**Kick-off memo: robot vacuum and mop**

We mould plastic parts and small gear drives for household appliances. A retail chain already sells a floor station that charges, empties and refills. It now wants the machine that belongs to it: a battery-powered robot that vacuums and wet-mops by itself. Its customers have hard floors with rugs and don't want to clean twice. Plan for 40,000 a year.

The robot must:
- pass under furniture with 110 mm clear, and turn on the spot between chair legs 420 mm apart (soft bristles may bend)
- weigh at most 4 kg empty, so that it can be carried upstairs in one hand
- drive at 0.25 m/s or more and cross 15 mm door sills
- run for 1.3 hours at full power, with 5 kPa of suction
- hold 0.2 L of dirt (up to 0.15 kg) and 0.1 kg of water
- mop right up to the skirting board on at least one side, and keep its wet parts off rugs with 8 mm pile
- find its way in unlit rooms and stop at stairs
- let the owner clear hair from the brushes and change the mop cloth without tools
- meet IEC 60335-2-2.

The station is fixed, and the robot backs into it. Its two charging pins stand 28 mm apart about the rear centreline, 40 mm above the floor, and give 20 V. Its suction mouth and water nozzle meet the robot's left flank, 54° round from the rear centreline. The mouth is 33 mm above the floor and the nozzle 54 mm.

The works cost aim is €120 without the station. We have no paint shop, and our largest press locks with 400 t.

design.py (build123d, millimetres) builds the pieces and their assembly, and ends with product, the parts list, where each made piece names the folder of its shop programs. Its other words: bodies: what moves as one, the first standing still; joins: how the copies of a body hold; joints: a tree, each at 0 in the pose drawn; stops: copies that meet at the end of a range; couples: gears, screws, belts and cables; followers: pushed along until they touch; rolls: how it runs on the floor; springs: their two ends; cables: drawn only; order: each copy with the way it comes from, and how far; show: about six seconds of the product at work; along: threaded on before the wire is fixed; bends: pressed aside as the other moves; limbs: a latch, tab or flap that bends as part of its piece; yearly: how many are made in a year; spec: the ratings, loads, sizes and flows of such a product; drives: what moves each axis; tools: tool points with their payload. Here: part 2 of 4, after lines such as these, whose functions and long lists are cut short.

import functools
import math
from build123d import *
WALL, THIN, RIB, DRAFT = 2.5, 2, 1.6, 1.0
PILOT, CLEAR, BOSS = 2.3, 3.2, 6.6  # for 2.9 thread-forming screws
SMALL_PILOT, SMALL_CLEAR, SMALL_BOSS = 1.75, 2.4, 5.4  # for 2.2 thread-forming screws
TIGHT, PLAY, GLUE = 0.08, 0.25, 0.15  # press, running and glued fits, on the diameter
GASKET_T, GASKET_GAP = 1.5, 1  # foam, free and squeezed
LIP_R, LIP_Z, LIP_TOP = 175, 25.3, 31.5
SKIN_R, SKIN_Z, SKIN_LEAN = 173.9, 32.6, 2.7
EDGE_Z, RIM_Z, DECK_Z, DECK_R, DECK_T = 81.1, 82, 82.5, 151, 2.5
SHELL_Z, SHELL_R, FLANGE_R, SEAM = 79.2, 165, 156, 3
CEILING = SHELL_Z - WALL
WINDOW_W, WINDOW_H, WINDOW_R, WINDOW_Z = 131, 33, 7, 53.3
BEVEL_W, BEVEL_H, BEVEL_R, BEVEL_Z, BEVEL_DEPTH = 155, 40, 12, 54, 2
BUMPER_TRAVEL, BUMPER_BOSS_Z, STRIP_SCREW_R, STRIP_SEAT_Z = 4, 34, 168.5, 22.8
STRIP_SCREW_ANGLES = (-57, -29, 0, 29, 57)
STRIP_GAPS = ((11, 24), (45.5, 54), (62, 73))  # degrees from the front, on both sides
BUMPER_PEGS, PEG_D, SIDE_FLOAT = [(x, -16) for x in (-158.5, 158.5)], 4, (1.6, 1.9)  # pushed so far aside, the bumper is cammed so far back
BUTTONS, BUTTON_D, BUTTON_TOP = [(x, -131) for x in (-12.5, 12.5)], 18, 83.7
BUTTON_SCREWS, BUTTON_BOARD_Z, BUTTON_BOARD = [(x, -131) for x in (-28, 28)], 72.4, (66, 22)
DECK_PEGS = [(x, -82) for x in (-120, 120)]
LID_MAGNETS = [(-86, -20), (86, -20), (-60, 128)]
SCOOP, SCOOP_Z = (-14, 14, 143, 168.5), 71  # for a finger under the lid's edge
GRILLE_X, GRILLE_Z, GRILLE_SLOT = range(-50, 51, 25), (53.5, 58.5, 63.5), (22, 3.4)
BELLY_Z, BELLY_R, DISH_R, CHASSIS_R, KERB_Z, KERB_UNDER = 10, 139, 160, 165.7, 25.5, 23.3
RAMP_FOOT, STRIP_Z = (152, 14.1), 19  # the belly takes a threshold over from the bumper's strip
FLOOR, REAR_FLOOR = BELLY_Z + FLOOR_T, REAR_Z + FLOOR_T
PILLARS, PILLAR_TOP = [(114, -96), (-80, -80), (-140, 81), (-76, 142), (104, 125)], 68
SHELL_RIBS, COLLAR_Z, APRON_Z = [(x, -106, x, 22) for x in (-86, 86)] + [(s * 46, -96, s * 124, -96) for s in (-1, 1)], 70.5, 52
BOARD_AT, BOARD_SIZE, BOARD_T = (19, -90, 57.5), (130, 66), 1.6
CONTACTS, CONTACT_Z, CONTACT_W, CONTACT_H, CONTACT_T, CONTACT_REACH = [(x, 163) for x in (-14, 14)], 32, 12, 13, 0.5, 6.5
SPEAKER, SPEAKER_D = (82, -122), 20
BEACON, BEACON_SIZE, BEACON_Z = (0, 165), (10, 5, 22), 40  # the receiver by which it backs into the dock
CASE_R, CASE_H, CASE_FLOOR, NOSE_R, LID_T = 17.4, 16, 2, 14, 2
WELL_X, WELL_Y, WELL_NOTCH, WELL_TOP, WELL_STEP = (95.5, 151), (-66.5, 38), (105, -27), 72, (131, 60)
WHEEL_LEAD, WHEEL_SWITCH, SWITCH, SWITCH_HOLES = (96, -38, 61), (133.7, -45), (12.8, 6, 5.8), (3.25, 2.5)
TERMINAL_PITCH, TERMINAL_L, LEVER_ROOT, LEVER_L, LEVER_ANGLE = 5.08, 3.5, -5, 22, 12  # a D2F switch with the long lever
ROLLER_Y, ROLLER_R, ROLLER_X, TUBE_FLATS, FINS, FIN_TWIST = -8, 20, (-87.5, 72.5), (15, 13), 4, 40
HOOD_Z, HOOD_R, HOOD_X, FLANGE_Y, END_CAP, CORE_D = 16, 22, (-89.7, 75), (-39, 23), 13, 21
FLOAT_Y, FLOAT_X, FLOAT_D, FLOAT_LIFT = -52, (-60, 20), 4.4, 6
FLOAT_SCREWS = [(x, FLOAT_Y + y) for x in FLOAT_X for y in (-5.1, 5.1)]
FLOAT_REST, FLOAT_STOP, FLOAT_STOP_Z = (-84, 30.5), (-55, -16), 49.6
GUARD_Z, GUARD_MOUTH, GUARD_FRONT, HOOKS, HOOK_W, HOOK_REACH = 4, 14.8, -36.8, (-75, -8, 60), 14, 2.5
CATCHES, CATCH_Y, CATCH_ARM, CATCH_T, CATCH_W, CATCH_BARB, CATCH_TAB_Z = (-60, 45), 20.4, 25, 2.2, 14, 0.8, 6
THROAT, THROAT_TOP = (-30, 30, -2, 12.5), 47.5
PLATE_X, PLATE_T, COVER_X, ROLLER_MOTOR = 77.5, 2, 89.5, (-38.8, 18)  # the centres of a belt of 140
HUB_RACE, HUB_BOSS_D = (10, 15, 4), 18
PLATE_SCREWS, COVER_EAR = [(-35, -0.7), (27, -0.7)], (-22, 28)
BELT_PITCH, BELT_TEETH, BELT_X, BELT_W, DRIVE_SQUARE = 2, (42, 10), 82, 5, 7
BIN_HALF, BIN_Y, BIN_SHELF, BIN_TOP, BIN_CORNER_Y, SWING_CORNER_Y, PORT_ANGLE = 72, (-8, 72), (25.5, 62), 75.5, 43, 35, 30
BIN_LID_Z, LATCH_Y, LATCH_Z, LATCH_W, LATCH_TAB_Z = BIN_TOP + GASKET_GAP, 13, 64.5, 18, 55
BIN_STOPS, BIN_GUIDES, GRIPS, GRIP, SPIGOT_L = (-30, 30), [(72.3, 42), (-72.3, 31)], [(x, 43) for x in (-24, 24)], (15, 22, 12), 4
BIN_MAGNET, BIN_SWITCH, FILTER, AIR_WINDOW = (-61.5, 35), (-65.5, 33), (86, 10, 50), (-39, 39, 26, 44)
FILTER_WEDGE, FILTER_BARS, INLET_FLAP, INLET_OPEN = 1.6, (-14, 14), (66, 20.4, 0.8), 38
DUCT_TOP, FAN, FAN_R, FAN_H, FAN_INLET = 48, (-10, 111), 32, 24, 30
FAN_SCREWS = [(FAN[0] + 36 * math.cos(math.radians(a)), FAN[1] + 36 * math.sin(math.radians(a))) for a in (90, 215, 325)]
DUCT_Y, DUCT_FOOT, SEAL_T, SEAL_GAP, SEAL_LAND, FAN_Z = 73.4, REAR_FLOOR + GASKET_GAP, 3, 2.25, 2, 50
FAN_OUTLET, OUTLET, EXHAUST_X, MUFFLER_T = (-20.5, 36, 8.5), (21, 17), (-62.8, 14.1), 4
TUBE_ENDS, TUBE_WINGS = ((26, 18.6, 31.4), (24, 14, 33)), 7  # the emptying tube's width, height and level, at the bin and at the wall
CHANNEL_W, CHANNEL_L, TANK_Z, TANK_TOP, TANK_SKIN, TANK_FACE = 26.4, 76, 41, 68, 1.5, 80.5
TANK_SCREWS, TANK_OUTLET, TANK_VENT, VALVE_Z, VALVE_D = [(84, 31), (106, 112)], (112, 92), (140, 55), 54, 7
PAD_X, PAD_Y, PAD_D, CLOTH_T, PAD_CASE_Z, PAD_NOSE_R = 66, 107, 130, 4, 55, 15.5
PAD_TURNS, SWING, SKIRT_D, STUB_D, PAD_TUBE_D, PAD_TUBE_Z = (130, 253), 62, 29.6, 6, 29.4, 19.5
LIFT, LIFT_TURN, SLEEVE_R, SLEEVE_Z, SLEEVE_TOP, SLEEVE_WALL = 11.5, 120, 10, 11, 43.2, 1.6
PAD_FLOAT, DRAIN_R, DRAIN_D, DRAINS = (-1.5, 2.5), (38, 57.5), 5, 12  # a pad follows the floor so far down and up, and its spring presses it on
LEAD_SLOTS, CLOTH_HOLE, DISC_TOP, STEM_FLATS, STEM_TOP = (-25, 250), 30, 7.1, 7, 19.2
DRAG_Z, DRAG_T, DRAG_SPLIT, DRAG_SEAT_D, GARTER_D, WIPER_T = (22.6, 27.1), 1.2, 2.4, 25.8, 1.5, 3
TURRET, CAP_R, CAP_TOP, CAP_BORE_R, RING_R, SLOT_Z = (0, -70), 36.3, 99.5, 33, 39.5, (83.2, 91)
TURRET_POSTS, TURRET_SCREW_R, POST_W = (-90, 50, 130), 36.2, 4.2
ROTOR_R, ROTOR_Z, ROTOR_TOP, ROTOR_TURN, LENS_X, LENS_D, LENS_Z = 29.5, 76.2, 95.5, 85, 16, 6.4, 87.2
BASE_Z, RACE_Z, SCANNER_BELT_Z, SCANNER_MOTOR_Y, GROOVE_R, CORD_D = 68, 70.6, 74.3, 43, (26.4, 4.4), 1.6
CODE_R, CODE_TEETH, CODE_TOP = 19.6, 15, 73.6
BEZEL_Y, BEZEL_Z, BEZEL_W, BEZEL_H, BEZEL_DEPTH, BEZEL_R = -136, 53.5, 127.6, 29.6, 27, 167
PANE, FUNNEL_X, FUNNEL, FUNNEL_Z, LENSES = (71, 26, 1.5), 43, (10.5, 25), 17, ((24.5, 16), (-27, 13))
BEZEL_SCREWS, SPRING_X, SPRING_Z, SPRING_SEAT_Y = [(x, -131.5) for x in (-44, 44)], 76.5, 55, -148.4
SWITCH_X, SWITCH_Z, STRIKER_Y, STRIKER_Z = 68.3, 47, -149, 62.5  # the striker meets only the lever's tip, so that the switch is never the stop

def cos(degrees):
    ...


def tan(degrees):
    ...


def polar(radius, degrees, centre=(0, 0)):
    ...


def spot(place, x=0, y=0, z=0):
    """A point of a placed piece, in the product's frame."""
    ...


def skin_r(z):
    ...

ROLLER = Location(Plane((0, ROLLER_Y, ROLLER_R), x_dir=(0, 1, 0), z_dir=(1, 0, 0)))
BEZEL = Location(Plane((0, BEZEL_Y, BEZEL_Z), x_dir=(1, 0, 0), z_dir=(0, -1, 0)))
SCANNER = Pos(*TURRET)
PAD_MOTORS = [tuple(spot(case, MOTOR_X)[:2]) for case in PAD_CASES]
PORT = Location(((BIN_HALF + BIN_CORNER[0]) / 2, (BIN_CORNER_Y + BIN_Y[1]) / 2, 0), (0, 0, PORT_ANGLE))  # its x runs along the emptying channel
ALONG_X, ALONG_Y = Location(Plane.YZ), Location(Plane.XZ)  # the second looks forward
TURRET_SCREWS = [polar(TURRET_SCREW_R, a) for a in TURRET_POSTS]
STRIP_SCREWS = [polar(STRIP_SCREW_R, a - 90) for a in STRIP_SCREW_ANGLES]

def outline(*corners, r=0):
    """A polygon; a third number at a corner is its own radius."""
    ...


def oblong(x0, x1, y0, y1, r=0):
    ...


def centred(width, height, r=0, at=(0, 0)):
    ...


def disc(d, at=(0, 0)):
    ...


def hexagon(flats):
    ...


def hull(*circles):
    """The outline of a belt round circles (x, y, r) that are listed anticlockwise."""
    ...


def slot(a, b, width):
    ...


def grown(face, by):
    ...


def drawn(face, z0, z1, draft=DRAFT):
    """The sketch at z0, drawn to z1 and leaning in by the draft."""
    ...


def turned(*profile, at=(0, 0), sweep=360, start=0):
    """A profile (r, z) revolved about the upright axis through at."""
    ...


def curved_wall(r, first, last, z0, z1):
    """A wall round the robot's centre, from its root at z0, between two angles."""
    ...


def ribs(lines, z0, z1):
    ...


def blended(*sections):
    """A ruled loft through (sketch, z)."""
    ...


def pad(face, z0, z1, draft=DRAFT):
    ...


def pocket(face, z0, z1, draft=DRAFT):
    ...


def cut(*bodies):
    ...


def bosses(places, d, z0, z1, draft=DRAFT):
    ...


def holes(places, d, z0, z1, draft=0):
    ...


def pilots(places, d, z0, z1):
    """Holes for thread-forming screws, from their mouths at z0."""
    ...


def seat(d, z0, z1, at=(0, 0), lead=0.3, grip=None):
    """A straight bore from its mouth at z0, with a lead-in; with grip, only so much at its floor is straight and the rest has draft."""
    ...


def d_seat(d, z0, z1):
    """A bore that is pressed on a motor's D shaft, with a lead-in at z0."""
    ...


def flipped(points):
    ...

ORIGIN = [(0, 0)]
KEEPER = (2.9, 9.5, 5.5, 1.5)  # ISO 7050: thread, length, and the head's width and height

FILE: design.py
def make_pad_disc():
    top = CLOTH_T + THIN
    d, _, head, height = KEEPER
    with BuildPart() as part:
        bosses(ORIGIN, PAD_D - 6, CLOTH_T, DISC_TOP)
        holes(ORIGIN, PAD_D - 9, DISC_TOP, top)
        add([drawn(oblong(3, PAD_D / 2 - 4, -0.6, 0.6), top, DISC_TOP, 0).moved(Rot(0, 0, a)) for a in range(0, 360, 60)])
        pad(hexagon(STEM_FLATS), top, STEM_TOP, 0.55)
        pilots(ORIGIN, PILOT, STEM_TOP, top)
        cut(turned((0, STEM_TOP), (head / 2, STEM_TOP), (d / 2, STEM_TOP - height), (0, STEM_TOP - height)))
        holes([polar(r, (k + 0.5) * 360 / DRAINS) for r in DRAIN_R for k in range(DRAINS)], DRAIN_D, CLOTH_T, top)  # they let the water through to the cloth
    return part.part


def washer(outer, inner, thickness):
    with BuildPart() as part:
        bosses(ORIGIN, outer, 0, thickness, 0)
        if inner:
            holes(ORIGIN, inner, 0, thickness)
    return part.part


def make_pad_cloth():
    return washer(PAD_D, CLOTH_HOLE, CLOTH_T)


DRAG_R = SLEEVE_R - 0.25  # as moulded; the sleeve spreads it


def make_drag_ring():
    """A split band, which a garter spring keeps on the sleeve as it wears: about 40 N mm of drag, for the 7 that the lift needs."""
    foot, top = DRAG_Z
    with BuildPart() as part:
        add(turned((DRAG_R + 0.1, foot), (DRAG_SEAT_D / 2 - 0.3, foot), (DRAG_SEAT_D / 2 - 0.3, foot + 1), (DRAG_R + DRAG_T + 0.05, foot + 1), (DRAG_R + DRAG_T, top), (DRAG_R + 0.4, top), (DRAG_R, top - 0.6)))
        pocket(oblong(-20, 0, -DRAG_SPLIT / 2, DRAG_SPLIT / 2), foot, top, -DRAFT)
    return part.part


def make_wiper():
    """Felt in the tube's mouth: it keeps water out and the drag ring in."""
    return washer(DRAG_SEAT_D, 2 * SLEEVE_R, WIPER_T)


# Roller
def hood(by):
    """The roller's tunnel, or with by its outside."""
    half, top = HOOD_R + by, ROLLER_R + HOOD_R - 0.3 + by
    arch = outline((ROLLER_Y - half, HOOD_Z), (ROLLER_Y + half, HOOD_Z), (ROLLER_Y + half - 1, top, half - 1.4), (ROLLER_Y - half + 1, top, half - 1.4))
    return drawn(arch, -100, 100, 0).moved(ALONG_X) & drawn(oblong(HOOD_X[0] - by, HOOD_X[1] + by, -50, 50), HOOD_Z, 50)


def cap_room(by=0.0):
    return oblong(HOOD_X[0] - 7.5 - by, HOOD_X[0] + 1, ROLLER_Y - END_CAP / 2 - 0.25 - by, ROLLER_Y + END_CAP / 2 + 0.25 + by)


def hood_end_holes():
    return [drawn(disc(SMALL_PILOT, at), PLATE_X + 20, PLATE_X - 7, 0).moved(ROLLER) for at in PLATE_SCREWS] + [drawn(disc(HUB_BOSS_D + 0.2), HOOD_X[1] - 2, PLATE_X + 20, -DRAFT).moved(ROLLER)]


def hook_windows():
    """The rooms over the hooks' ledges, in which the guard's front edge lies."""
    y, z = GUARD_FRONT - 0.4, HOOD_Z - WALL
    side = outline((y, z - 0.05), (GUARD_FRONT + HOOK_REACH, z - 0.6), (GUARD_FRONT + HOOK_REACH + 0.3, HOOD_Z + WALL), (y - 0.1, HOOD_Z + WALL))
    return [drawn(side, x - HOOK_W, x + HOOK_W, 0).moved(ALONG_X) & drawn(centred(HOOK_W, 20, 0, (x, y)), z - 0.65, HOOD_Z + WALL, -DRAFT) for x in HOOKS]


def make_roller_housing():
    flange, cap_top = HOOD_Z + WALL, ROLLER_R + END_CAP / 2 + 0.1
    with BuildPart() as part:
        add(hood(WALL))
        pad(oblong(HOOD_X[0] - WALL, HOOD_X[1] + WALL, *FLANGE_Y), HOOD_Z, flange)
        pad(grown(oblong(*THROAT, 3), 2.3), flange, THROAT_TOP, 0.6)
        pad(cap_room(2), HOOD_Z, cap_top + 2)
        pad(oblong(FLOAT_REST[0] - 4, FLOAT_REST[0] + 4, FLANGE_Y[1] - 4, FLOAT_REST[1], 2), HOOD_Z, flange)
        for x in FLOAT_X:
            add(drawn(disc(FLOAT_D, (FLOAT_Y, HOOD_Z)), x - 6, x + 6, 0).moved(ALONG_X))
            for side in (-1, 1):
                pad(centred(3, 28, 0, (x + side * 4.6, FLOAT_Y + 11)), HOOD_Z, HOOD_Z + 6)
        for y, z in PLATE_SCREWS:
            y += ROLLER_Y
            pad(oblong(PLATE_X - 8, PLATE_X, y - 2.7, y + 2.7), HOOD_Z, ROLLER_R + z + 2.2, 0.6)
            pad(oblong(PLATE_X - 8, PLATE_X - 1, min(y, FLANGE_Y[0]), max(y, FLANGE_Y[0])), HOOD_Z, flange, 0)
        for x in HOOKS:
            pad(oblong(x - HOOK_W / 2 + 0.1, x + HOOK_W / 2 - 0.1, FLANGE_Y[0], GUARD_FRONT + HOOK_REACH - 0.05), HOOD_Z, HOOD_Z - WALL - 2.2)
        cut(hood(0), *hook_windows())
        pocket(oblong(*THROAT, 3), flange, THROAT_TOP, 0.6)
        pocket(cap_room(), HOOD_Z, cap_top, 0.6)
        for x in CATCHES:
            pocket(oblong(x - CATCH_W / 2 - 0.3, x + CATCH_W / 2 + 0.3, CATCH_Y - CATCH_T - CATCH_BARB - 0.4, CATCH_Y + 0.05), HOOD_Z, flange, 0)
        cut(*hood_end_holes())
    return part.part


GUARD_FLARE = (HOOD_R - 0.5 - GUARD_MOUTH) / (HOOD_Z - GUARD_Z)
LIP = Location(Plane((sum(HOOD_X) / 2, ROLLER_Y + GUARD_MOUTH + 2.3 + 2.5 * GUARD_FLARE, GUARD_Z + 2.5), x_dir=(1, 0, 0), z_dir=(0, 1, -GUARD_FLARE)))
LIP_SIZE = (158, 13.6, 1)


def hub_notch():
    return drawn(slot((0, 0), (0, 10), HUB_BOSS_D + 0.6), HOOD_X[1] - 2, PLATE_X + 2, 0).moved(ROLLER)


def under_barbs():
    """The rooms under the catches' barbs, in which the housing's flange lies."""
    return [drawn(oblong(x - CATCH_W / 2, x + CATCH_W / 2, CATCH_Y - 0.5, CATCH_Y + CATCH_BARB), HOOD_Z + WALL + 0.1, HOOD_Z, -DRAFT) for x in CATCHES]


def make_roller_guard():
    """Its front edge lies in the housing's hooks. Two fingers push its catches forward, with 5 N each, and it swings down."""
    under = HOOD_Z + WALL + 0.1
    barb = outline((CATCH_Y - 1, under), (CATCH_Y + CATCH_BARB, under), (CATCH_Y + CATCH_BARB - 0.02, under + 0.6), (CATCH_Y - 1, under + 3.2))
    flange = HOOD_Z - WALL
    mouth = lambda z, by: (oblong(HOOD_X[0] + 0.3 - by - (z - GUARD_Z) / 40, HOOD_X[1] - 0.3 + by + (z - GUARD_Z) / 40, *[ROLLER_Y + s * (GUARD_MOUTH + by * 1.15 + (z - GUARD_Z) * GUARD_FLARE) for s in (-1, 1)]), z)
    with BuildPart() as part:
        pad(oblong(HOOD_X[0] - WALL, HOOD_X[1] + WALL, GUARD_FRONT, FLANGE_Y[1]), HOOD_Z, flange)
        add(blended(mouth(GUARD_Z, 2), mouth(flange, 2)))
        pad(cap_room(2), HOOD_Z, ROLLER_R - END_CAP / 2 - 2.1)
        cut(blended(mouth(GUARD_Z, 0), mouth(HOOD_Z, 0)))
        pocket(cap_room(), HOOD_Z, ROLLER_R - END_CAP / 2 - 0.1, 0.6)
        cut(hub_notch())
        for x, side in zip(CATCHES, (-1, 1)):
            tip, root = x - side * CATCH_W / 2, x + side * (CATCH_ARM - CATCH_W / 2)
            arm = lambda x0, x1: oblong(*sorted((x0, x1)), CATCH_Y - CATCH_T, CATCH_Y)
            pocket(oblong(*sorted((tip - side * 2, root)), CATCH_Y - CATCH_T - CATCH_BARB - 0.6, FLANGE_Y[1] + 1), HOOD_Z, flange, 0)
            pad(arm(tip, root + side * 4), HOOD_Z, BELLY_Z + 0.5, 0.6)
            pad(arm(tip, tip + side * CATCH_W), HOOD_Z, CATCH_TAB_Z, 0.6)
            pad(arm(tip, tip + side * CATCH_W), HOOD_Z, under + 1.8, 0.6)
            add(drawn(barb, x - CATCH_W, x + CATCH_W, 0).moved(ALONG_X) & drawn(centred(CATCH_W, 20, 0, (x, CATCH_Y)), HOOD_Z, under + 1.8, 0.6))
    return part.part


def make_floor_lip():
    with BuildPart() as part:
        pad(centred(*LIP_SIZE[:2], 1), 0, LIP_SIZE[2], 0)
    return part.part


def make_pivot_cap():
    span = FLOAT_SCREWS[1][1] - FLOAT_Y
    with BuildPart() as part:
        pad(slot((0, -span), (0, span), 5.8), 0, 2)
        holes([(0, -span), (0, span)], SMALL_CLEAR, 0, 2)
    return part.part


def make_roller_tube():
    with BuildPart() as part:
        pad(hexagon(TUBE_FLATS[0]), *ROLLER_X, 0)
        pocket(hexagon(TUBE_FLATS[1]), *ROLLER_X, 0)
    return part.part


FIN_BORE = TUBE_FLATS[0] - 0.4  # it is stretched over the tube


def fin_stations():
    """The places along the roller at which a fin's turn is set, with that turn."""
    middle = sum(ROLLER_X) / 2
    return [(middle + k / 4 * (ROLLER_X[1] - middle - 0.5), FIN_TWIST * (abs(k) / 4 - 0.5)) for k in range(-4, 5)]


def make_roller_fins():
    """Four rubber fins in a V, which carry the dirt to the throat."""
    blade = outline((CORE_D / 2 - 1.2, -1.2), (ROLLER_R - 0.01, -0.5), (ROLLER_R - 0.01, 0.5), (CORE_D / 2 - 1.2, 1.2))
    with BuildPart() as part:
        bosses(ORIGIN, CORE_D, *ROLLER_X, 0)
        for k in range(FINS):
            add(blended(*[(blade.moved(Rot(0, 0, k * 360 / FINS + turn)), x) for x, turn in fin_stations()]))
        pocket(hexagon(FIN_BORE), *ROLLER_X, 0)
    return part.part


def roller_plug(face, inward):
    """A flanged plug for the roller's tube."""
    bosses(ORIGIN, CORE_D - 1, face, face - inward * 1.5, 0)
    pad(hexagon(TUBE_FLATS[1] + TIGHT), face, face + inward * 8, 0.55)


def make_drive_plug():
    with BuildPart() as part:
        roller_plug(ROLLER_X[1], -1)
        pocket(centred(DRIVE_SQUARE + 0.2, DRIVE_SQUARE + 0.2, 0.6), ROLLER_X[1] + 1.5, ROLLER_X[1] - 6.5, 0.55)
    return part.part


IDLER_RACE_X, HUB_RACE_X, PULLEY_RACE_X = ROLLER_X[0] - 8, PLATE_X + PLATE_T - HUB_RACE[2], COVER_X - 5.5


def make_bearing_plug():
    with BuildPart() as part:
        roller_plug(ROLLER_X[0], 1)
        holes(ORIGIN, TUBE_FLATS[1] - 3.5, ROLLER_X[0] + 8, ROLLER_X[0] + 0.5, DRAFT)
        bosses(ORIGIN, 5.4, ROLLER_X[0] - 1.5, IDLER_RACE_X + 4, 0)
        bosses(ORIGIN, 4 + TIGHT / 2, IDLER_RACE_X + 4, IDLER_RACE_X, 0)
        holes(ORIGIN, 1.5, ROLLER_X[0] + 0.5, IDLER_RACE_X + 2)
    return part.part


def make_end_cap():
    with BuildPart() as part:
        pad(centred(END_CAP, END_CAP, 3), IDLER_RACE_X + 4.5, IDLER_RACE_X - 1.5, 0.55)
        seat(9 - TIGHT, IDLER_RACE_X + 4.5, IDLER_RACE_X)
        holes(ORIGIN, 6.5, IDLER_RACE_X, IDLER_RACE_X - 0.4)
    return part.part


def pulley_r(teeth):
    return teeth * BELT_PITCH / (2 * math.pi) - 0.254  # GT2: the tips lie 0.254 inside the pitch line


def toothed_pulley(teeth, z0, z1):
    bosses(ORIGIN, 2 * pulley_r(teeth), z0, z1, 0)
    cut(*[drawn(slot((pulley_r(teeth) - 0.2, 0), (pulley_r(teeth) + 1, 0), 1.1), z0, z1, 0).moved(Rot(0, 0, k * 360 / teeth)) for k in range(teeth)])


def make_roller_pulley():
    web = PLATE_X + PLATE_T + 0.6
    with BuildPart() as part:
        toothed_pulley(BELT_TEETH[0], BELT_X - 0.4, BELT_X + BELT_W + 0.6)
        bosses(ORIGIN, 30, BELT_X - 0.4, web, 0)
        holes(ORIGIN, 21.5, BELT_X + BELT_W + 0.6, web + 2, DRAFT)
        bosses(ORIGIN, 5.4, web + 2, PULLEY_RACE_X, 0)
        bosses(ORIGIN, 4 + TIGHT / 2, PULLEY_RACE_X, PULLEY_RACE_X + 4, 0)
        bosses(ORIGIN, HUB_RACE[0] + 1.4, web, PLATE_X + PLATE_T, 0)
        add(turned((0, PLATE_X + PLATE_T), (HUB_RACE[0] / 2 + 0.02, PLATE_X + PLATE_T), (HUB_RACE[0] / 2 + 0.02, HUB_RACE_X + 1.2), (HUB_RACE[0] / 2 - 0.15, ROLLER_X[1] + 1.8), (0, ROLLER_X[1] + 1.8)))
        pad(centred(DRIVE_SQUARE, DRIVE_SQUARE, 0.6), ROLLER_X[1] + 1.8, ROLLER_X[1] - 4, 4)  # tapered, so that the roller can be tilted out
        holes(ORIGIN, 3.6, ROLLER_X[1] - 4, web + 1, 0.6)
    return part.part


def make_motor_pulley():
    with BuildPart() as part:
        toothed_pulley(BELT_TEETH[1], BELT_X - 0.6, BELT_X + BELT_W + 0.4)
        bosses(ORIGIN, 9, BELT_X + BELT_W + 0.4, BELT_X + BELT_W + 1.6, 0)
        d_seat(2.3, BELT_X - 0.6, BELT_X + BELT_W + 1.6)
    return part.part


BELT_ANGLE = math.degrees(math.atan2(ROLLER_MOTOR[1], ROLLER_MOTOR[0]))
ROLLER_MOTOR_SCREWS = [polar(s * 8, BELT_ANGLE, ROLLER_MOTOR) for s in (-1, 1)]  # the face of a 385 motor


def make_drive_plate():
    top = PLATE_X + PLATE_T
    with BuildPart() as part:
        pad(hull((0, 0, 16.5), (*PLATE_SCREWS[1], 3.6), (*COVER_EAR, 4), (*ROLLER_MOTOR, 14), (*PLATE_SCREWS[0], 3.6)), top, PLATE_X)
        bosses([COVER_EAR], SMALL_BOSS, PLATE_X, PLATE_X - 3.5)
        bosses(ORIGIN, HUB_BOSS_D, PLATE_X, HUB_RACE_X - 0.8)
        seat(HUB_RACE[1] + GLUE, top, HUB_RACE_X)
        holes(ORIGIN, HUB_RACE[1] - 1.6, HUB_RACE_X - 0.8, HUB_RACE_X)
        seat(10.1, PLATE_X, top, ROLLER_MOTOR)
        holes(ROLLER_MOTOR_SCREWS, 2.7, PLATE_X, top)
        holes(PLATE_SCREWS, SMALL_CLEAR, PLATE_X, top)
        pilots([COVER_EAR], SMALL_PILOT, top, PLATE_X - 3.5)
    return part.part


def make_belt_cover():
    rim = PLATE_X + PLATE_T
    plan = hull((0, 0, 17.4), (*polar(6, BELT_ANGLE, ROLLER_MOTOR), 7.4))
    with BuildPart() as part:
        pad(plan, rim, COVER_X + THIN)
        for ear, root in zip([*PLATE_SCREWS, COVER_EAR], ((-32, 8), (14, -0.7), (-24, 18))):
            pad(slot(ear, root, 7), rim, rim + THIN)
        pocket(grown(plan, -THIN), rim, COVER_X)
        bosses(ORIGIN, 12.8, COVER_X, PULLEY_RACE_X)
        seat(9 - TIGHT, PULLEY_RACE_X, PULLEY_RACE_X + 4)
        holes(ORIGIN, 6.5, PULLEY_RACE_X + 4, COVER_X)
        holes([*PLATE_SCREWS, COVER_EAR], SMALL_CLEAR, rim, rim + THIN)
    return part.part


BOOT_FOLD_Z = THROAT_TOP + 5.5


def make_throat_boot():
    """A bellows from the throat to the bin's spigot, which takes its upper cuff along as the housing floats."""
    ring = lambda by, z: (grown(oblong(*THROAT, 3), by), z)
    cuff = BIN_SHELF[1] - SPIGOT_L
    with BuildPart() as part:
        add(blended(ring(3.3, THROAT_TOP - 3), ring(3.4, THROAT_TOP + 1), ring(6, BOOT_FOLD_Z), ring(3.4, cuff - 0.5), ring(3.4, cuff + 2), ring(4.6, BIN_SHELF[1])))
        cut(blended(ring(1.5, THROAT_TOP - 3), ring(1.5, THROAT_TOP + 0.2), ring(2.5, THROAT_TOP + 1.2), ring(5.1, BOOT_FOLD_Z), ring(2.4, cuff - 0.6), ring(2.3, cuff + 2.2), ring(3.7, BIN_SHELF[1])))
    return part.part


# Bin and air ways
def bin_plan(by=0.0):
    """Its rear corners are cut off: on the left for the emptying port, on the right for the swinging pad's drive."""
    side = lambda y: [(BIN_HALF, BIN_Y[0]), (BIN_HALF, y), (BIN_HALF - (BIN_Y[1] - y) * tan(PORT_ANGLE), BIN_Y[1])]
    return grown(outline(*side(BIN_CORNER_Y), *flipped(side(SWING_CORNER_Y))[::-1], r=6), by)


def bin_lean(z):
    return (BIN_TOP - z) * tan(DRAFT)


def air_window(y0, y1):
    return drawn(oblong(*AIR_WINDOW, 3), -y0, -y1, -DRAFT).moved(ALONG_Y)


FLAP, FLAP_Z = (19, 13.4, 1), 31.8
FLAP_AT = PORT * Location((-bin_lean(FLAP_Z), 0, FLAP_Z), (0, DRAFT, 0)) * ALONG_X * Pos(0, 0, -FLAP[2])
FILTER_AT = Location((0, BIN_Y[1] - THIN - bin_lean(REAR_FLOOR + THIN), REAR_FLOOR + THIN + 0.02), (-DRAFT, 0, 0))
INLET_FLAP_AT, FLAP_STRIP = Pos(0, THROAT[2] - 3.5, BIN_SHELF[1] + THIN), 2.5


def bin_port():
    """The emptying port, and the recess in which its flap lies flush."""
    x, y, _ = spot(FLAP_AT)
    through = lambda width, height, z: drawn(centred(width, height, 2, (y, z)), x - 8, x + 50, -DRAFT).moved(ALONG_X)
    return through(13.4, 9.8, FLAP_Z - 0.6) + (through((FLAP[0] + 1) * cos(PORT_ANGLE), FLAP[1] + 0.2, FLAP_Z) & drawn(centred(200, 60), 0, 60, 0).moved(FLAP_AT))


def both(body):
    return [body, body.mirror(Plane.YZ)]


def gasket(plan, width):
    with BuildPart() as part:
        pad(plan, 0, GASKET_T, 0)
        pocket(grown(plan, -width), 0, GASKET_T, 0)
    return part.part


def filter_wedge(by, z1):
    """The filter's frame, which is thicker and wider at its top, or what is so much larger."""
    width, depth, _ = FILTER
    section = lambda z: (oblong(-width / 2 - by - z * tan(0.6), width / 2 + by + z * tan(0.6), -depth - by - z * tan(FILTER_WEDGE), 0), z)
    return blended(section(0), section(z1))


def make_bin():
    barb = outline((BIN_HALF - 1, LATCH_Z), (BIN_HALF + 0.8, LATCH_Z), (BIN_HALF + 0.8, LATCH_Z + 0.6), (BIN_HALF - 1, LATCH_Z + 3.8))
    shelf_y, shelf_z = BIN_SHELF
    floor = REAR_FLOOR + THIN
    inlet = grown(oblong(*THROAT, 3), 1)
    room = drawn(bin_plan(-THIN), BIN_TOP, floor)
    rail = drawn(oblong(FILTER[0] / 2 - 2.4, FILTER[0] / 2 + 2.4, FILTER_AT.position.Y - FILTER[1] - 2.2, BIN_Y[1]), floor, floor + FILTER[2] - 6, 0.55)
    with BuildPart() as part:
        pad(bin_plan(), BIN_TOP, REAR_FLOOR)
        pocket(oblong(-100, 100, -50, shelf_y + 0.7), REAR_FLOOR, shelf_z)
        cut(room - drawn(oblong(-100, 100, -50, shelf_y + 0.7 + THIN), REAR_FLOOR, shelf_z + THIN))
        pad(grown(inlet, 1.9), shelf_z, shelf_z - SPIGOT_L, 9)
        pocket(inlet, shelf_z + THIN, shelf_z - SPIGOT_L)
        add([body & drawn(bin_plan(-1), BIN_TOP, floor) for body in both(rail)])
        cut(filter_wedge(0.02, FILTER[2]).moved(FILTER_AT))
        add(drawn(oblong(-THIN - 1.9, -1.5, -FLAP[0] / 2 - 2, FLAP[0] / 2 + 2), floor, FLAP_Z + FLAP[1] / 2 + 2).moved(PORT))
        bosses([BIN_MAGNET], 9, floor, floor + 2.2)
        holes([BIN_MAGNET], 6 + GLUE, floor, floor + 2.2)
        add(both(drawn(barb, -LATCH_Y - 4, -LATCH_Y + 4, 0).moved(ALONG_Y)))
        cut(air_window(BIN_Y[1] - 3.5, BIN_Y[1] + 20), bin_port())
    return part.part


def latch_windows():
    return both(drawn(oblong(LATCH_Y - 4.3, LATCH_Y + 4.3, LATCH_Z - 0.02, BIN_TOP - 0.6), BIN_HALF - 0.2, BIN_HALF + 30, 0).moved(ALONG_X))


def make_bin_lid():
    """Two loops snap over the bin's barbs, and end in tabs under its shelf that a finger spreads with 4 N. The bin is lifted by two wells."""
    under, top = BIN_LID_Z, BIN_LID_Z + THIN
    with BuildPart() as part:
        pad(bin_plan(), under, top)
        pad(centred(2 * BIN_HALF + 3.4, LATCH_W, 0, (0, LATCH_Y)), under, top)
        add(both(drawn(oblong(BIN_HALF, BIN_HALF + 1.7, LATCH_Y - LATCH_W / 2, LATCH_Y + LATCH_W / 2), under, LATCH_TAB_Z, 0.55)))
        cut(*latch_windows())
        pad(bin_plan(-THIN - 0.2), under, under - 2.3, 2)
        pocket(bin_plan(-THIN - 1.7), under - 2.3, under)
        for at in GRIPS:
            pad(centred(GRIP[0] + 3.6, GRIP[1] + 3.6, 6, at), under, top - GRIP[2] - 1.8)
            pocket(centred(*GRIP[:2], 4.2, at), top, top - GRIP[2])
    return part.part


def make_bin_gasket():
    return gasket(bin_plan(), THIN + 0.1)


def make_bin_flap():
    with BuildPart() as part:
        pad(centred(*FLAP[:2], 2), 0, FLAP[2], 0)
    return part.part


def make_inlet_flap():
    """The air lifts it; without the fan it lies on the inlet and keeps the dirt in."""
    with BuildPart() as part:
        pad(centred(*INLET_FLAP[:2], 2), 0, INLET_FLAP[2], 0)
    return part.part


TUBE_AT, TUBE_START = PORT * ALONG_X, SEAL_GAP - bin_lean(TUBE_ENDS[0][2])
PORT_SEAL_AT = TUBE_AT * Pos(0, TUBE_ENDS[0][2], TUBE_START) * Rot(DRAFT + 180, 0, 0)
WALL_X = 86.55  # where the tube's axis meets the inside of the rear wall
DOCK_PORT = spot(PORT, WALL_X, 0, TUBE_ENDS[1][2])
DOCK_ANGLE = round(math.degrees(math.atan2(DOCK_PORT[1], DOCK_PORT[0])))
DOCK_SEAL_AT = Location(DOCK_PORT, (0, 0, DOCK_ANGLE)) * Rot(0, -SKIN_LEAN, 0) * ALONG_X * Pos(0, 0, -SEAL_GAP - 0.55)


def tube_section(end, by):
    width, height, z = TUBE_ENDS[end]
    return centred(width - 2 * by, height - 2 * by, 3.5 - by, (0, z))


def tube_bore():
    return blended((tube_section(0, THIN), 0), (tube_section(1, THIN), WALL_X))


def make_emptying_tube():
    """It runs under the tank, from a seal on the bin's port to a seal on the rear wall's. Its wings stand in slots of the chassis."""
    beyond = lambda place: drawn(centred(60, 60), 0, 20, 0).moved(TUBE_AT.inverse() * place)
    with BuildPart() as part:
        add(blended((tube_section(0, 0.1), 0), (tube_section(0, 0), TUBE_WINGS), (tube_section(1, 0), WALL_X)))
        pad(centred(CHANNEL_W + 5, 10, 0, (0, TUBE_ENDS[0][2])), TUBE_WINGS, TUBE_WINGS + THIN, 0)
        cut(tube_bore(), beyond(PORT_SEAL_AT), beyond(DOCK_SEAL_AT))
    return part.part


def seal(width, height):
    """A narrow foam frame, which is squeezed by a quarter."""
    with BuildPart() as part:
        pad(centred(width, height, 3.5), 0, SEAL_T, 0)
        pocket(centred(width - 2 * SEAL_LAND, height - 2 * SEAL_LAND, 3.5 - SEAL_LAND), 0, SEAL_T, 0)
    return part.part


def make_port_seal():
    return seal(*TUBE_ENDS[0][:2])


def make_dock_seal():
    return seal(*TUBE_ENDS[1][:2])


def duct_plan():
    return outline((-47, DUCT_Y), (47, DUCT_Y), (47, 104), (7, 130), (-2, 154), (-19, 154), (-47, 122), r=4)


def make_fan_duct():
    with BuildPart() as part:
        pad(duct_plan(), DUCT_FOOT, DUCT_TOP)
        pocket(grown(duct_plan(), -2), DUCT_FOOT, DUCT_TOP - 2)
        bosses(FAN_SCREWS, 7, DUCT_TOP, FAN_Z)
        holes(FAN_SCREWS, CLEAR, FAN_Z, DUCT_TOP - 2, DRAFT)
        holes([FAN], FAN_INLET + 2, DUCT_TOP - 2, DUCT_TOP)
        cut(air_window(DUCT_Y + 4, DUCT_Y - 20))
    return part.part


def make_duct_gasket():
    return gasket(duct_plan(), 3)


SEAL_Z = sum(AIR_WINDOW[2:]) / 2
SEAL, SEAL_AT = (AIR_WINDOW[1] - AIR_WINDOW[0] + 2 * SEAL_LAND + 1, AIR_WINDOW[3] - AIR_WINDOW[2] + 2 * SEAL_LAND + 1), Location((0, DUCT_Y + (SEAL_Z - DUCT_FOOT) * tan(DRAFT), SEAL_Z), (90 - DRAFT, 0, 0))


def make_bin_seal():
    return seal(*SEAL)


FAN_SEAL = (46, FAN_INLET + 2, 3)


def make_fan_seal():
    return washer(*FAN_SEAL)


EXHAUST_Y, EXHAUST_Z = FAN[1] + FAN_OUTLET[1], FAN_Z + FAN_OUTLET[2]
EXHAUST_AT = Location(Plane((0, EXHAUST_Y, EXHAUST_Z), x_dir=(-1, 0, 0), z_dir=(0, 1, 0)))
EXHAUST_H, EXHAUST_WALL, MUFFLER, MUFFLER_SLANT, MUFFLER_Y = 19.6, 1.6, (74.2, 16.2), 8.2, 158.9
MUFFLER_AT = Location((sum(EXHAUST_X) / 2 + 0.2, MUFFLER_Y, EXHAUST_Z), (0, 0, MUFFLER_SLANT)) * Rot(-90, 0, 0)


def outlet_bore():
    return drawn(centred(OUTLET[0] - 3, OUTLET[1] - 3, 0, (-FAN[0] - FAN_OUTLET[0], 0)), 0, EXHAUST_WALL, 0)


def screw_room(by=0.0):
    """For the fan's rear ear and its screw."""
    return drawn(grown(oblong(-FAN_SCREWS[0][0] - 4.2, -FAN_SCREWS[0][0] + 4.2, -EXHAUST_H, -3.5), by), 0, 4 + by)

def make_exhaust_duct():
    """It spreads the fan's air over the muffler, and leads it to the grille."""
    plan = lambda by, ledge=0.0: oblong(-EXHAUST_X[1] + by, -EXHAUST_X[0] - by, -EXHAUST_H / 2 + by + ledge, EXHAUST_H / 2 - by - ledge, 2.6 - by)
    cuff = centred(OUTLET[0] + GLUE, OUTLET[1] + GLUE, 0, (-FAN[0] - FAN_OUTLET[0], 0))
    inside = turned((0, 40), (skin_r(40) - WALL - 0.3, 40), (skin_r(70) - WALL - 0.3, 70), (0, 70))
    with BuildPart() as part:
        pad(plan(0), 0, 25, 0.55)
        cut(drawn(plan(EXHAUST_WALL + 0.1, 1.1), EXHAUST_WALL, 25, -0.55) - screw_room(EXHAUST_WALL))
        cut(drawn(plan(EXHAUST_WALL + 0.1), 5, 25, -0.55) & drawn(centred(100, 40), 0, 30, 0).moved(EXHAUST_AT.inverse() * MUFFLER_AT))
        cut(screw_room())
        pad(centred(OUTLET[0] + 2.6, EXHAUST_H, 0, (-FAN[0] - FAN_OUTLET[0], 0)), 0, -3, 0)
        pocket(cuff, 0, -3, 0)
        cut(outlet_bore())
        add(inside.moved(EXHAUST_AT.inverse()), mode=Mode.INTERSECT)
    return part.part


def make_muffler():
    """Open-cell foam behind the grille, five times as large as the fan's outlet."""
    with BuildPart() as part:
        pad(centred(*MUFFLER, 1), 0, MUFFLER_T, 0)
    return part.part


# Water
def tank_plan(by=0.0):
    face = [tuple(spot(PORT, TANK_FACE, y)[:2]) for y in (-23, 15)]
    return grown(outline((76, 41.5), (161.5, 41.5), *face, (93, 103), (57, 74), r=5), by)


def valve_hole(x0, x1):
    return drawn(disc(VALVE_D - 0.7, (0, VALVE_Z)), x0, x1, 0).moved(PORT * ALONG_X)


def make_tank():
    """It lies over the emptying tube."""
    with BuildPart() as part:
        pad(tank_plan(), TANK_TOP, TANK_Z)
        for ear, root in zip(TANK_SCREWS, ((84, 47), (108, 102))):
            pad(slot(ear, root, 8), TANK_TOP, TANK_TOP - 2.5)
        pocket(tank_plan(-THIN), TANK_TOP, TANK_Z + TANK_SKIN)
        holes(TANK_SCREWS, CLEAR, TANK_TOP, TANK_TOP - 2.5)
        cut(valve_hole(TANK_FACE - 4, TANK_FACE + 40))
    return part.part


def make_tank_lid():
    with BuildPart() as part:
        pad(tank_plan(), TANK_TOP, TANK_TOP + TANK_SKIN)
        pad(tank_plan(-THIN - 0.05), TANK_TOP, TANK_TOP - 2)
        pocket(tank_plan(-THIN - 1.5), TANK_TOP - 2, TANK_TOP)
        seat(4 + GLUE, TANK_TOP + TANK_SKIN, TANK_TOP, TANK_OUTLET)
        holes([TANK_VENT], 2, TANK_TOP, TANK_TOP + TANK_SKIN)
    return part.part


# Scanner
def belt_groove(r, edge):
    rise = CORD_D / 2 / cos(30) + (edge - r) * tan(30)
    return [(edge, SCANNER_BELT_Z - rise), (edge, SCANNER_BELT_Z + rise), (r - CORD_D / 2, SCANNER_BELT_Z + 0.46), (r - CORD_D / 2, SCANNER_BELT_Z - 0.46)]


SCANNER_MOTOR_SCREWS, ROTOR_SCREWS = [(x, SCANNER_MOTOR_Y) for x in (-8, 8)], [(x, 14) for x in (-14, 14)]
PLATE_R, PLATE_TOP = ROTOR_R - 2.1, ROTOR_Z + 1.8


def make_scanner_base():
    top = BASE_Z + 2
    with BuildPart() as part:
        pad(hull((0, 0, TURRET_SCREW_R + 4.8), (0, SCANNER_MOTOR_Y, 13)), BASE_Z, top)
        bosses(TURRET_SCREWS, 8.6, top, CEILING)
        holes(TURRET_SCREWS, SMALL_BOSS + 0.3, CEILING, BASE_Z + 4.5, DRAFT)
        holes(TURRET_SCREWS, SMALL_CLEAR, BASE_Z, BASE_Z + 4.5, 0.6)
        bosses(ORIGIN, 30, top, RACE_Z + 4.8)
        seat(26 + GLUE, RACE_Z + 4.8, RACE_Z, grip=2.8)
        holes(ORIGIN, 23.5, RACE_Z, top)
        seat(6.3, BASE_Z, top, (0, SCANNER_MOTOR_Y))
        holes(SCANNER_MOTOR_SCREWS, 2.2, BASE_Z, top)
        holes(ORIGIN, 4, BASE_Z, top)
        for k in range(CODE_TEETH):  # they give each range its bearing; the narrow one marks the front
            width = math.pi * CODE_R / CODE_TEETH / (1 if k else 2)
            add(drawn(centred(1.3, width, 0, (CODE_R, 0)), top, CODE_TOP).moved(Rot(0, 0, k * 360 / CODE_TEETH - 90)))
    return part.part


def make_rotor_plate():
    under = SCANNER_BELT_Z - 2.3
    with BuildPart() as part:
        add(turned((6.9, RACE_Z), (8.25, RACE_Z), ((17 - GLUE) / 2, RACE_Z + 2.2), ((17 - GLUE) / 2, RACE_Z + 5), (9.8, RACE_Z + 5), (9.8, ROTOR_Z), (PLATE_R - 3.2, ROTOR_Z), (PLATE_R - 3.1, under), (PLATE_R - 0.1, under), (PLATE_R, PLATE_TOP), (2, PLATE_TOP), (2, ROTOR_Z), (6.8, ROTOR_Z)))
        cut(turned(*belt_groove(GROOVE_R[0], PLATE_R + 0.1)))
        holes(ROTOR_SCREWS, SMALL_CLEAR, ROTOR_Z, PLATE_TOP)
        holes([(0, -CODE_R)], 2.5, ROTOR_Z, PLATE_TOP)
    return part.part


def rotor_lenses():
    return [drawn(disc(LENS_D, (x, LENS_Z)), 19, 60, -DRAFT).moved(ALONG_Y) for x in (-LENS_X, LENS_X)]


def make_scanner_rotor():
    with BuildPart() as part:
        add(turned((0, ROTOR_Z), (ROTOR_R + 0.1, ROTOR_Z), (ROTOR_R - 0.15, ROTOR_TOP, 2), (0, ROTOR_TOP)))
        holes(ORIGIN, 2 * PLATE_R + 0.9, ROTOR_Z, ROTOR_TOP - 1.6, 0.7)
        bosses(ROTOR_SCREWS, SMALL_BOSS, ROTOR_TOP - 1.6, PLATE_TOP, 0.6)
        pilots(ROTOR_SCREWS, SMALL_PILOT, PLATE_TOP, PLATE_TOP + 7)
        cut(*rotor_lenses())
    return part.part


def make_scanner_pulley():
    with BuildPart() as part:
        bosses(ORIGIN, 2 * GROOVE_R[1] + 1.4, SCANNER_BELT_Z - 2.3, SCANNER_BELT_Z + 2.3, 0)
        cut(turned(*belt_groove(GROOVE_R[1], GROOVE_R[1] + 0.8)))
        d_seat(2, SCANNER_BELT_Z - 2.3, SCANNER_BELT_Z + 2.3)
    return part.part


def turret_bore():
    return turned((0, SHELL_Z - 10), (CAP_BORE_R + 0.3, SHELL_Z - 10), (CAP_BORE_R - 0.2, CAP_TOP - WALL, 2.5), (0, CAP_TOP - WALL))


def make_turret_cap():
    sill, lintel = SLOT_Z
    w = POST_W / 2
    post = drawn(outline((-w - 6, sill - 1), (w + 6, sill - 1), (w + 6, sill - 0.3), (w, sill - 0.05, 3.3), (w, lintel + 0.05, 3.3), (w + 6, lintel + 0.3), (w + 6, lintel + 1), (-w - 6, lintel + 1), (-w - 6, lintel + 0.3), (-w, lintel + 0.05, 3.3), (-w, sill - 0.05, 3.3), (-w - 6, sill - 0.3)), 25, 40, 0).moved(ALONG_X)
    with BuildPart() as part:
        add(turned((0, SHELL_Z), (RING_R - 0.1, SHELL_Z), (RING_R, sill - 0.35), (CAP_BORE_R - 1, sill + 0.05), (0, sill + 0.05)))
        add(turned((0, lintel - 0.05), (CAP_BORE_R - 1, lintel - 0.05), (CAP_R, lintel + 0.25, 0.8), (CAP_R - 0.5, CAP_TOP - 0.2, 4.5), (20, CAP_TOP), (0, CAP_TOP)))
        for a in TURRET_POSTS:
            add(post.moved(Rot(0, 0, a)) & drawn(disc(2 * CAP_R - 1.6), sill - 1, lintel + 1, 0))
        cut(turret_bore())
        bosses(TURRET_SCREWS, SMALL_BOSS, SHELL_Z, BASE_Z + 4.7)
        pilots(TURRET_SCREWS, SMALL_PILOT, BASE_Z + 4.7, SHELL_Z + 1)
    return part.part


# Front sensors
def bezel_body(by):
    plan = (disc(2 * (BEZEL_R - by), (0, BEZEL_Y)) & oblong(-100, 100, -10, BEZEL_DEPTH - by * 1.8)).face()
    return drawn(centred(BEZEL_W + 0.8 - 2 * by, BEZEL_H + 0.8 - 2 * by, 6.5 - by), 0, 40) & drawn(plan, -20, 20, 0).moved(ALONG_Y)


def funnel(side, by):
    mouth = centred(FUNNEL[0] + 2 * by, FUNNEL[1] + 2 * by, 0, (side * FUNNEL_X, 0))
    return blended((centred(2 + 2 * by, 15 + 2 * by, 0, (side * (FUNNEL_X - 0.6), 0)), FUNNEL_Z), (mouth, BEZEL_DEPTH - 1.5), (centred(FUNNEL[0] + 2 * by + 0.2, FUNNEL[1] + 2 * by + 0.2, 0, (side * FUNNEL_X, 0)), BEZEL_DEPTH + 1))


BEZEL_FOOT = BEZEL_Z - BEZEL_H / 2 - 0.4


def bezel_foot_holes():
    return [drawn(disc(CLEAR, at), BEZEL_FOOT + 3, BEZEL_FOOT - 30, 0).moved(BEZEL.inverse()) for at in BEZEL_SCREWS]


def make_sensor_bezel():
    """The black housing behind the bumper's window. Its wings carry the bumper's springs and switches."""
    low = BEZEL_FOOT - BEZEL_Z
    with BuildPart() as part:
        add(bezel_body(0))
        pad(oblong(-SPRING_X - 5, SPRING_X + 5, low, -low, 3), 0, 2)
        cut(bezel_body(THIN) - [funnel(side, 1.4) for side in (1, -1)])
        cut(*[funnel(side, 0) for side in (1, -1)])
        pocket(centred(PANE[0] + 0.3, PANE[1] + 0.3, 1), BEZEL_DEPTH, BEZEL_DEPTH - PANE[2], 0)
        for x, d in LENSES:
            holes([(x, -1.3)], d, BEZEL_DEPTH - 4, BEZEL_DEPTH)
        pocket(centred(16, 8, 2, (0, -1.3)), BEZEL_DEPTH - 4, BEZEL_DEPTH, 0)
        for side in (1, -1):
            bosses([(side * SPRING_X, SPRING_Z - BEZEL_Z)], 4.4, 2, 6)
            socket = centred(SWITCH[2] + GLUE, SWITCH[0] + GLUE, 0, (side * SWITCH_X, SWITCH_Z - BEZEL_Z))
            pad(grown(socket, 1.4), 2, 5)
            pocket(socket, 2, 5, 0)
            pocket(centred(2.4, 2 * TERMINAL_PITCH + 1.8, 0.5, (side * SWITCH_X, SWITCH_Z - BEZEL_Z)), 0, 2, 0)
            pad(centred(9, 2, 0, (side * BEZEL_SCREWS[1][0], low + 1)), 0, BEZEL_Y - BEZEL_SCREWS[1][1] - 4, 0.55)
        cut(*bezel_foot_holes())
    return part.part


def make_pane():
    with BuildPart() as part:
        pad(centred(*PANE[:2], 1), 0, PANE[2])
    return part.part


# Skin
def skin(by=0.0):
    """The outer wall from the lip's foot to the top edge, or the line so far inside it."""
    if by:
        return [(skin_r(LIP_Z) - by, LIP_Z), (skin_r(SHELL_Z) - by, SHELL_Z + 0.1)]
    return [(LIP_R, LIP_Z), (LIP_R - 0.07, LIP_TOP), (SKIN_R, SKIN_Z), (skin_r(EDGE_Z), EDGE_Z, 1.2)]


def wrapped(width, height, r, z, depth=None, y=0.0):
    """A rounded oblong on the bumper's front, so deep under the skin; without depth, flat at y."""
    lay = lambda p: Vector(p.X, y if depth is None else -math.sqrt((skin_r(p.Y + z) - depth) ** 2 - p.X ** 2), p.Y + z)
    return Wire([Edge.make_spline([lay(e @ (k / 6)) for k in range(7)], parameters=list(range(7))) for e in centred(width, height, r).outer_wire().order_edges()])


def make_bumper():
    with BuildPart() as part:
        add(turned(*skin(), (FLANGE_R, RIM_Z, 0.5), (FLANGE_R + 0.05, RIM_Z - 2), *skin(WALL)[::-1], sweep=180, start=180))
        pocket(oblong(-200, 200, -SEAM, 50), LIP_Z - 1, RIM_Z + 1, 0)
        lining = turned((skin_r(LIP_Z) - 1, LIP_Z), (skin_r(SHELL_Z) - 1, SHELL_Z + 0.8), (skin_r(SHELL_Z) - 4, SHELL_Z + 0.8), (skin_r(LIP_Z) - 4, LIP_Z), sweep=56, start=242)
        add(lining)
        for a in STRIP_SCREW_ANGLES:
            add(drawn(slot((STRIP_SCREW_R, 0), (STRIP_SCREW_R + 2, 0), SMALL_BOSS), LIP_Z, BUMPER_BOSS_Z, -0.6).moved(Rot(0, 0, a - 90)))
        pilots(STRIP_SCREWS, SMALL_PILOT, LIP_Z, BUMPER_BOSS_Z - 1)
        for side in (1, -1):
            add(drawn(centred(4.4, 3, 1, (side * (SWITCH_X + 0.3), STRIKER_Z)), -STRIKER_Y, -STRIKER_Y + 6.5, -DRAFT).moved(ALONG_Y))
            add(drawn(centred(3.2, 8, 1, (side * (SPRING_X - 0.5), SPRING_Z)), -SPRING_SEAT_Y, -SPRING_SEAT_Y + 4, -DRAFT).moved(ALONG_Y))
            add(drawn(centred(2.6, 4, 1, (side * (SPRING_X - 0.4), SPRING_Z)), -SPRING_SEAT_Y, -SPRING_SEAT_Y - 1.5, 10).moved(ALONG_Y))  # it centres the spring
        bosses(BUMPER_PEGS, PEG_D, RIM_Z - 1.5, CEILING - 0.8)
        cut(Solid.make_loft([wrapped(BEVEL_W + 3, BEVEL_H + 1, BEVEL_R + 1, BEVEL_Z, y=-190), wrapped(BEVEL_W + 3, BEVEL_H + 1, BEVEL_R + 1, BEVEL_Z, -0.25), wrapped(WINDOW_W - 2, WINDOW_H - 0.6, WINDOW_R, WINDOW_Z, BEVEL_DEPTH + 0.15), wrapped(WINDOW_W - 4, WINDOW_H - 2, WINDOW_R, WINDOW_Z, y=-140)], ruled=True))
        cut(drawn(centred(WINDOW_W, WINDOW_H, WINDOW_R, (0, WINDOW_Z)), 150, 190, 0).moved(ALONG_Y))
    return part.part


def make_bumper_strip():
    """Screwed under the bumper; its tabs reach under the chassis' flange and keep the bumper down."""
    ledge, inner = KERB_UNDER - 0.3, CHASSIS_R + BUMPER_TRAVEL + 0.3
    with BuildPart() as part:
        add(turned((LIP_R - 0.2, LIP_Z), (inner + 0.2, LIP_Z), (inner, ledge), (164.5, ledge), (164.6, STRIP_Z), (166.8, STRIP_Z), (171.2, 22.2), (172.6, 22.7), (LIP_R - 0.2, 24.5), sweep=180, start=180))
        pocket(oblong(-200, 200, -SEAM, 50), 18, LIP_Z + 1, 0)
        for first, last in [*STRIP_GAPS, *[(-b, -a) for a, b in STRIP_GAPS]]:
            cut(turned((160, 18), (172, 18), (171.2, 22.2), (inner - 0.05, 22.2), (inner - 0.05, LIP_Z), (160, LIP_Z)) & drawn(outline((0, 0), polar(200, first - 90), polar(200, last - 90)), 18, LIP_Z))
        bosses(STRIP_SCREWS, 6.8, ledge - 0.6, LIP_Z)
        holes(STRIP_SCREWS, SMALL_CLEAR, LIP_Z, STRIP_SEAT_Z)
        holes(STRIP_SCREWS, 4.7, 18, STRIP_SEAT_Z, 0.6)
    return part.part


def rear_openings():
    grille = [drawn(centred(*GRILLE_SLOT, 1.1, (x, z)), -155, -200, -0.55).moved(ALONG_Y) for x in GRILLE_X for z in GRILLE_Z]
    windows = [(x, CONTACT_Z + CONTACT_H - 5) for x, _ in CONTACTS] + [(BEACON[0], BEACON_Z)]
    return grille + [drawn(centred(CONTACT_W - 1, 7, 2, at), -165, -200, -DRAFT).moved(ALONG_Y) for at in windows]


def dock_ports():
    x, y, _ = spot(PORT, TANK_FACE + 6.5)
    return [drawn(shape, x - 12, 200, -0.55).moved(ALONG_X) for shape in (centred(15.5, 9.4, 2, DOCK_PORT[1:]), disc(VALVE_D + 0.9, (y, VALVE_Z)))]


SKIRT_Z = 23.2


def peg_room(at, by=0.0, d=PEG_D):
    """All the places that a peg or boss of the bumper can take."""
    (x, y), (aside, back), r = at, SIDE_FLOAT, d / 2 + 0.03 + by
    return hull((x, y, r), (x + aside, y + back, r), (x, y + BUMPER_TRAVEL, r), (x - aside, y + back, r))


def make_top_shell():
    """Inner top cover, rear rim and rear wall in one."""
    foot = skin_r(SKIRT_Z) - WALL
    with BuildPart() as part:
        add(turned((0, SKIRT_Z), (173.2, SKIRT_Z), (LIP_R - 0.1, 24.6), *skin(), (DECK_R + 0.4, DECK_Z - 0.3, 0.5), (DECK_R + 0.3, SHELL_Z), (0, SHELL_Z), sweep=180))
        pocket(oblong(-200, 200, -50, SEAM), SKIRT_Z - 1, DECK_Z + 1, 0)
        holes(ORIGIN, 2 * foot, SKIRT_Z, CEILING, SKIN_LEAN)
        pad((disc(2 * SHELL_R) & disc(2 * SHELL_R, (0, BUMPER_TRAVEL / 2))).face(), CEILING, SHELL_Z, 0)
        cut(turned((DECK_R + 2.8, CEILING - 1), (skin_r(CEILING) - WALL - 0.2, CEILING - 1), (skin_r(SHELL_Z) - WALL - 0.4, SHELL_Z - 0.4), (DECK_R + 2.9, SHELL_Z + 0.5), sweep=166, start=7))
        add(drawn(oblong(-16, 16, -TUBE_ENDS[1][1] / 2 - 0.2, SHELL_Z + 0.5 - DOCK_PORT[2]), SEAL_GAP, SEAL_GAP + 1.2, 0).moved(DOCK_SEAL_AT))  # a flat land for the emptying tube's seal
        for at in PILLARS:
            bosses([at], BOSS + 0.4, CEILING + (3.5 if at[1] > 0 else 0), PILLAR_TOP)
        bosses(PAD_MOTORS[:1], STUB_D + 3.8, CEILING, PAD_CASE_Z + CASE_H + LID_T + 0.2)
        seat(STUB_D + PLAY, PAD_CASE_Z + CASE_H + LID_T + 0.2, CEILING, PAD_MOTORS[0])
        bosses(LID_MAGNETS, 9.6, CEILING, CEILING - 1.4)
        holes(LID_MAGNETS, 6 + GLUE, SHELL_Z, SHELL_Z - 2)
        bosses([FLOAT_STOP], 6.4, CEILING, FLOAT_STOP_Z, 0.6)
        holes([FLOAT_STOP], 3.2, SHELL_Z, FLOAT_STOP_Z + 2, 0.6)
        bosses(BUTTON_SCREWS, 8.6, CEILING, BUTTON_BOARD_Z + BOARD_T)
        holes(BUTTON_SCREWS, SMALL_BOSS + 0.3, SHELL_Z, BUTTON_BOARD_Z + BOARD_T, 0.6)
        bosses([SPEAKER], SPEAKER_D + 3.4, CEILING, CEILING - 2.8)
        holes([SPEAKER], SPEAKER_D + 0.2, CEILING - 2.8, CEILING)
        add(ribs(SHELL_RIBS, CEILING, CEILING - 5))
        pilots(PILLARS, PILOT, PILLAR_TOP, CEILING)
        add([curved_wall(DISH_R + 0.5, *span, CEILING, APRON_Z) for span in ((-57, -33), (-147, -123))])  # aprons behind the bumper
        add([curved_wall(SHELL_R - 0.3, *span, CEILING, KERB_Z + 0.5) for span in ((-3, 6), (174, 183))])  # they close the bumper's seams
        pad(bin_plan(2.4), CEILING, COLLAR_Z)
        pad(centred(2 * BIN_HALF + 8, LATCH_W + 5, 2, (0, LATCH_Y)), CEILING, COLLAR_Z)
        pocket(bin_plan(0.3), COLLAR_Z, SHELL_Z, -DRAFT)
        cut(blended((bin_plan(0.3), SHELL_Z - 1.8), (bin_plan(2.1), SHELL_Z)))  # it leads the bin in
        pocket(centred(2 * BIN_HALF + 4, LATCH_W + 1, 0.5, (0, LATCH_Y)), COLLAR_Z, SHELL_Z, -DRAFT)
        pad(outline((SCOOP[0] - THIN, SCOOP[2] - THIN, 7), (SCOOP[1] + THIN, SCOOP[2] - THIN, 7), (SCOOP[1] + THIN, SCOOP[3] + 1.8), (SCOOP[0] - THIN, SCOOP[3] + 1.8)), SHELL_Z + 0.6, SCOOP_Z - WALL)
        holes(ORIGIN, 2 * DECK_R + 0.6, SHELL_Z, SHELL_Z + 0.6, -DRAFT * 2)
        pocket(oblong(*SCOOP, 5), DECK_Z, SCOOP_Z)
        bosses([(side * (WHEEL_SWITCH[0] + SWITCH_HOLES[1]), WHEEL_SWITCH[1]) for side in (1, -1)], 3.2, CEILING, WELL_STEP[1] + WALL + SWITCH[2] + 0.3)  # they keep the wheels' switches on their pegs
        holes([spot(SCANNER, 0, SCANNER_MOTOR_Y)], 2 * GROOVE_R[1] + 4, CEILING, CEILING + 0.6)
        holes([TURRET], 2 * ROTOR_R + 3, CEILING, SHELL_Z)
        holes([spot(SCANNER, *at) for at in TURRET_SCREWS], SMALL_BOSS + 0.2, CEILING, SHELL_Z)
        holes(BUTTONS, BUTTON_D + 2.6, CEILING, SHELL_Z)
        holes(DECK_PEGS, PEG_D - TIGHT, CEILING, SHELL_Z)
        holes([polar(5, a, SPEAKER) for a in range(0, 360, 60)], 2, CEILING, SHELL_Z)
        for at in BUMPER_PEGS:  # their slanted flanks centre the bumper and turn a push from the side into one on the switches; their ends stop it
            pocket(peg_room(at), CEILING, SHELL_Z, 0)
        cut(*rear_openings(), *dock_ports())
    return part.part


def deck_plate(side):
    """The front (-1) or rear (1) part of the deck: a plate on a low rim."""
    y = TURRET[1] + side * 0.2
    shape = lambda by: ((disc(2 * (DECK_R - by)) & oblong(-200, 200, *sorted((y + side * by, side * 200)))) - disc(2 * (RING_R + 0.3 + by), TURRET)).face()
    pad(shape(0), SHELL_Z, DECK_Z)
    pocket(shape(1.6), SHELL_Z, DECK_Z - DECK_T, 0)


def make_front_deck():
    with BuildPart() as part:
        deck_plate(-1)  # the fine grain of its top is etched in the mould and drawn smooth
        holes(BUTTONS, BUTTON_D + 0.4, DECK_Z - DECK_T, DECK_Z)
        bosses(BUTTON_SCREWS, SMALL_BOSS, DECK_Z - DECK_T, BUTTON_BOARD_Z + BOARD_T + 0.2)
        pilots(BUTTON_SCREWS, SMALL_PILOT, BUTTON_BOARD_Z, DECK_Z - DECK_T)
        bosses(DECK_PEGS, PEG_D + 0.04, DECK_Z - DECK_T, CEILING, 0.55)
    return part.part


def make_lid():
    with BuildPart() as part:
        deck_plate(1)
        bosses(LID_MAGNETS, 9, DECK_Z - DECK_T, SHELL_Z)
        holes(LID_MAGNETS, 6 + GLUE, SHELL_Z, SHELL_Z + 2)
        add([drawn(centred(170, 1.2, 0, (0, y)), DECK_Z - DECK_T, SHELL_Z, 0) for y in (-24, 90, 112)])
        add(drawn(centred(100, 1.2, 0, (0, 10)), DECK_Z - DECK_T, BIN_LID_Z + THIN + 0.1, 0))
    return part.part


TACT_Z, TACT_H, TACT_TRAVEL, BUTTON_PLAY = BUTTON_BOARD_Z + BOARD_T, 3.1, 0.5, 0.3
TACT_TOP = TACT_Z + TACT_H


def make_button():
    under = DECK_Z - DECK_T - BUTTON_PLAY
    with BuildPart() as part:
        add(turned((0, TACT_TOP), (1.5, TACT_TOP), (1.6, BUTTON_TOP - 1.6), (7.4, BUTTON_TOP - 1.6), (7.5, under - 0.95), (BUTTON_D / 2 + 1, under - 0.95), (BUTTON_D / 2 + 1, under), (BUTTON_D / 2, under), (BUTTON_D / 2 - 0.06, BUTTON_TOP, 0.6), (0, BUTTON_TOP)))
    return part.part


# Chassis
def sided(points):
    return [*points, *flipped(points)]
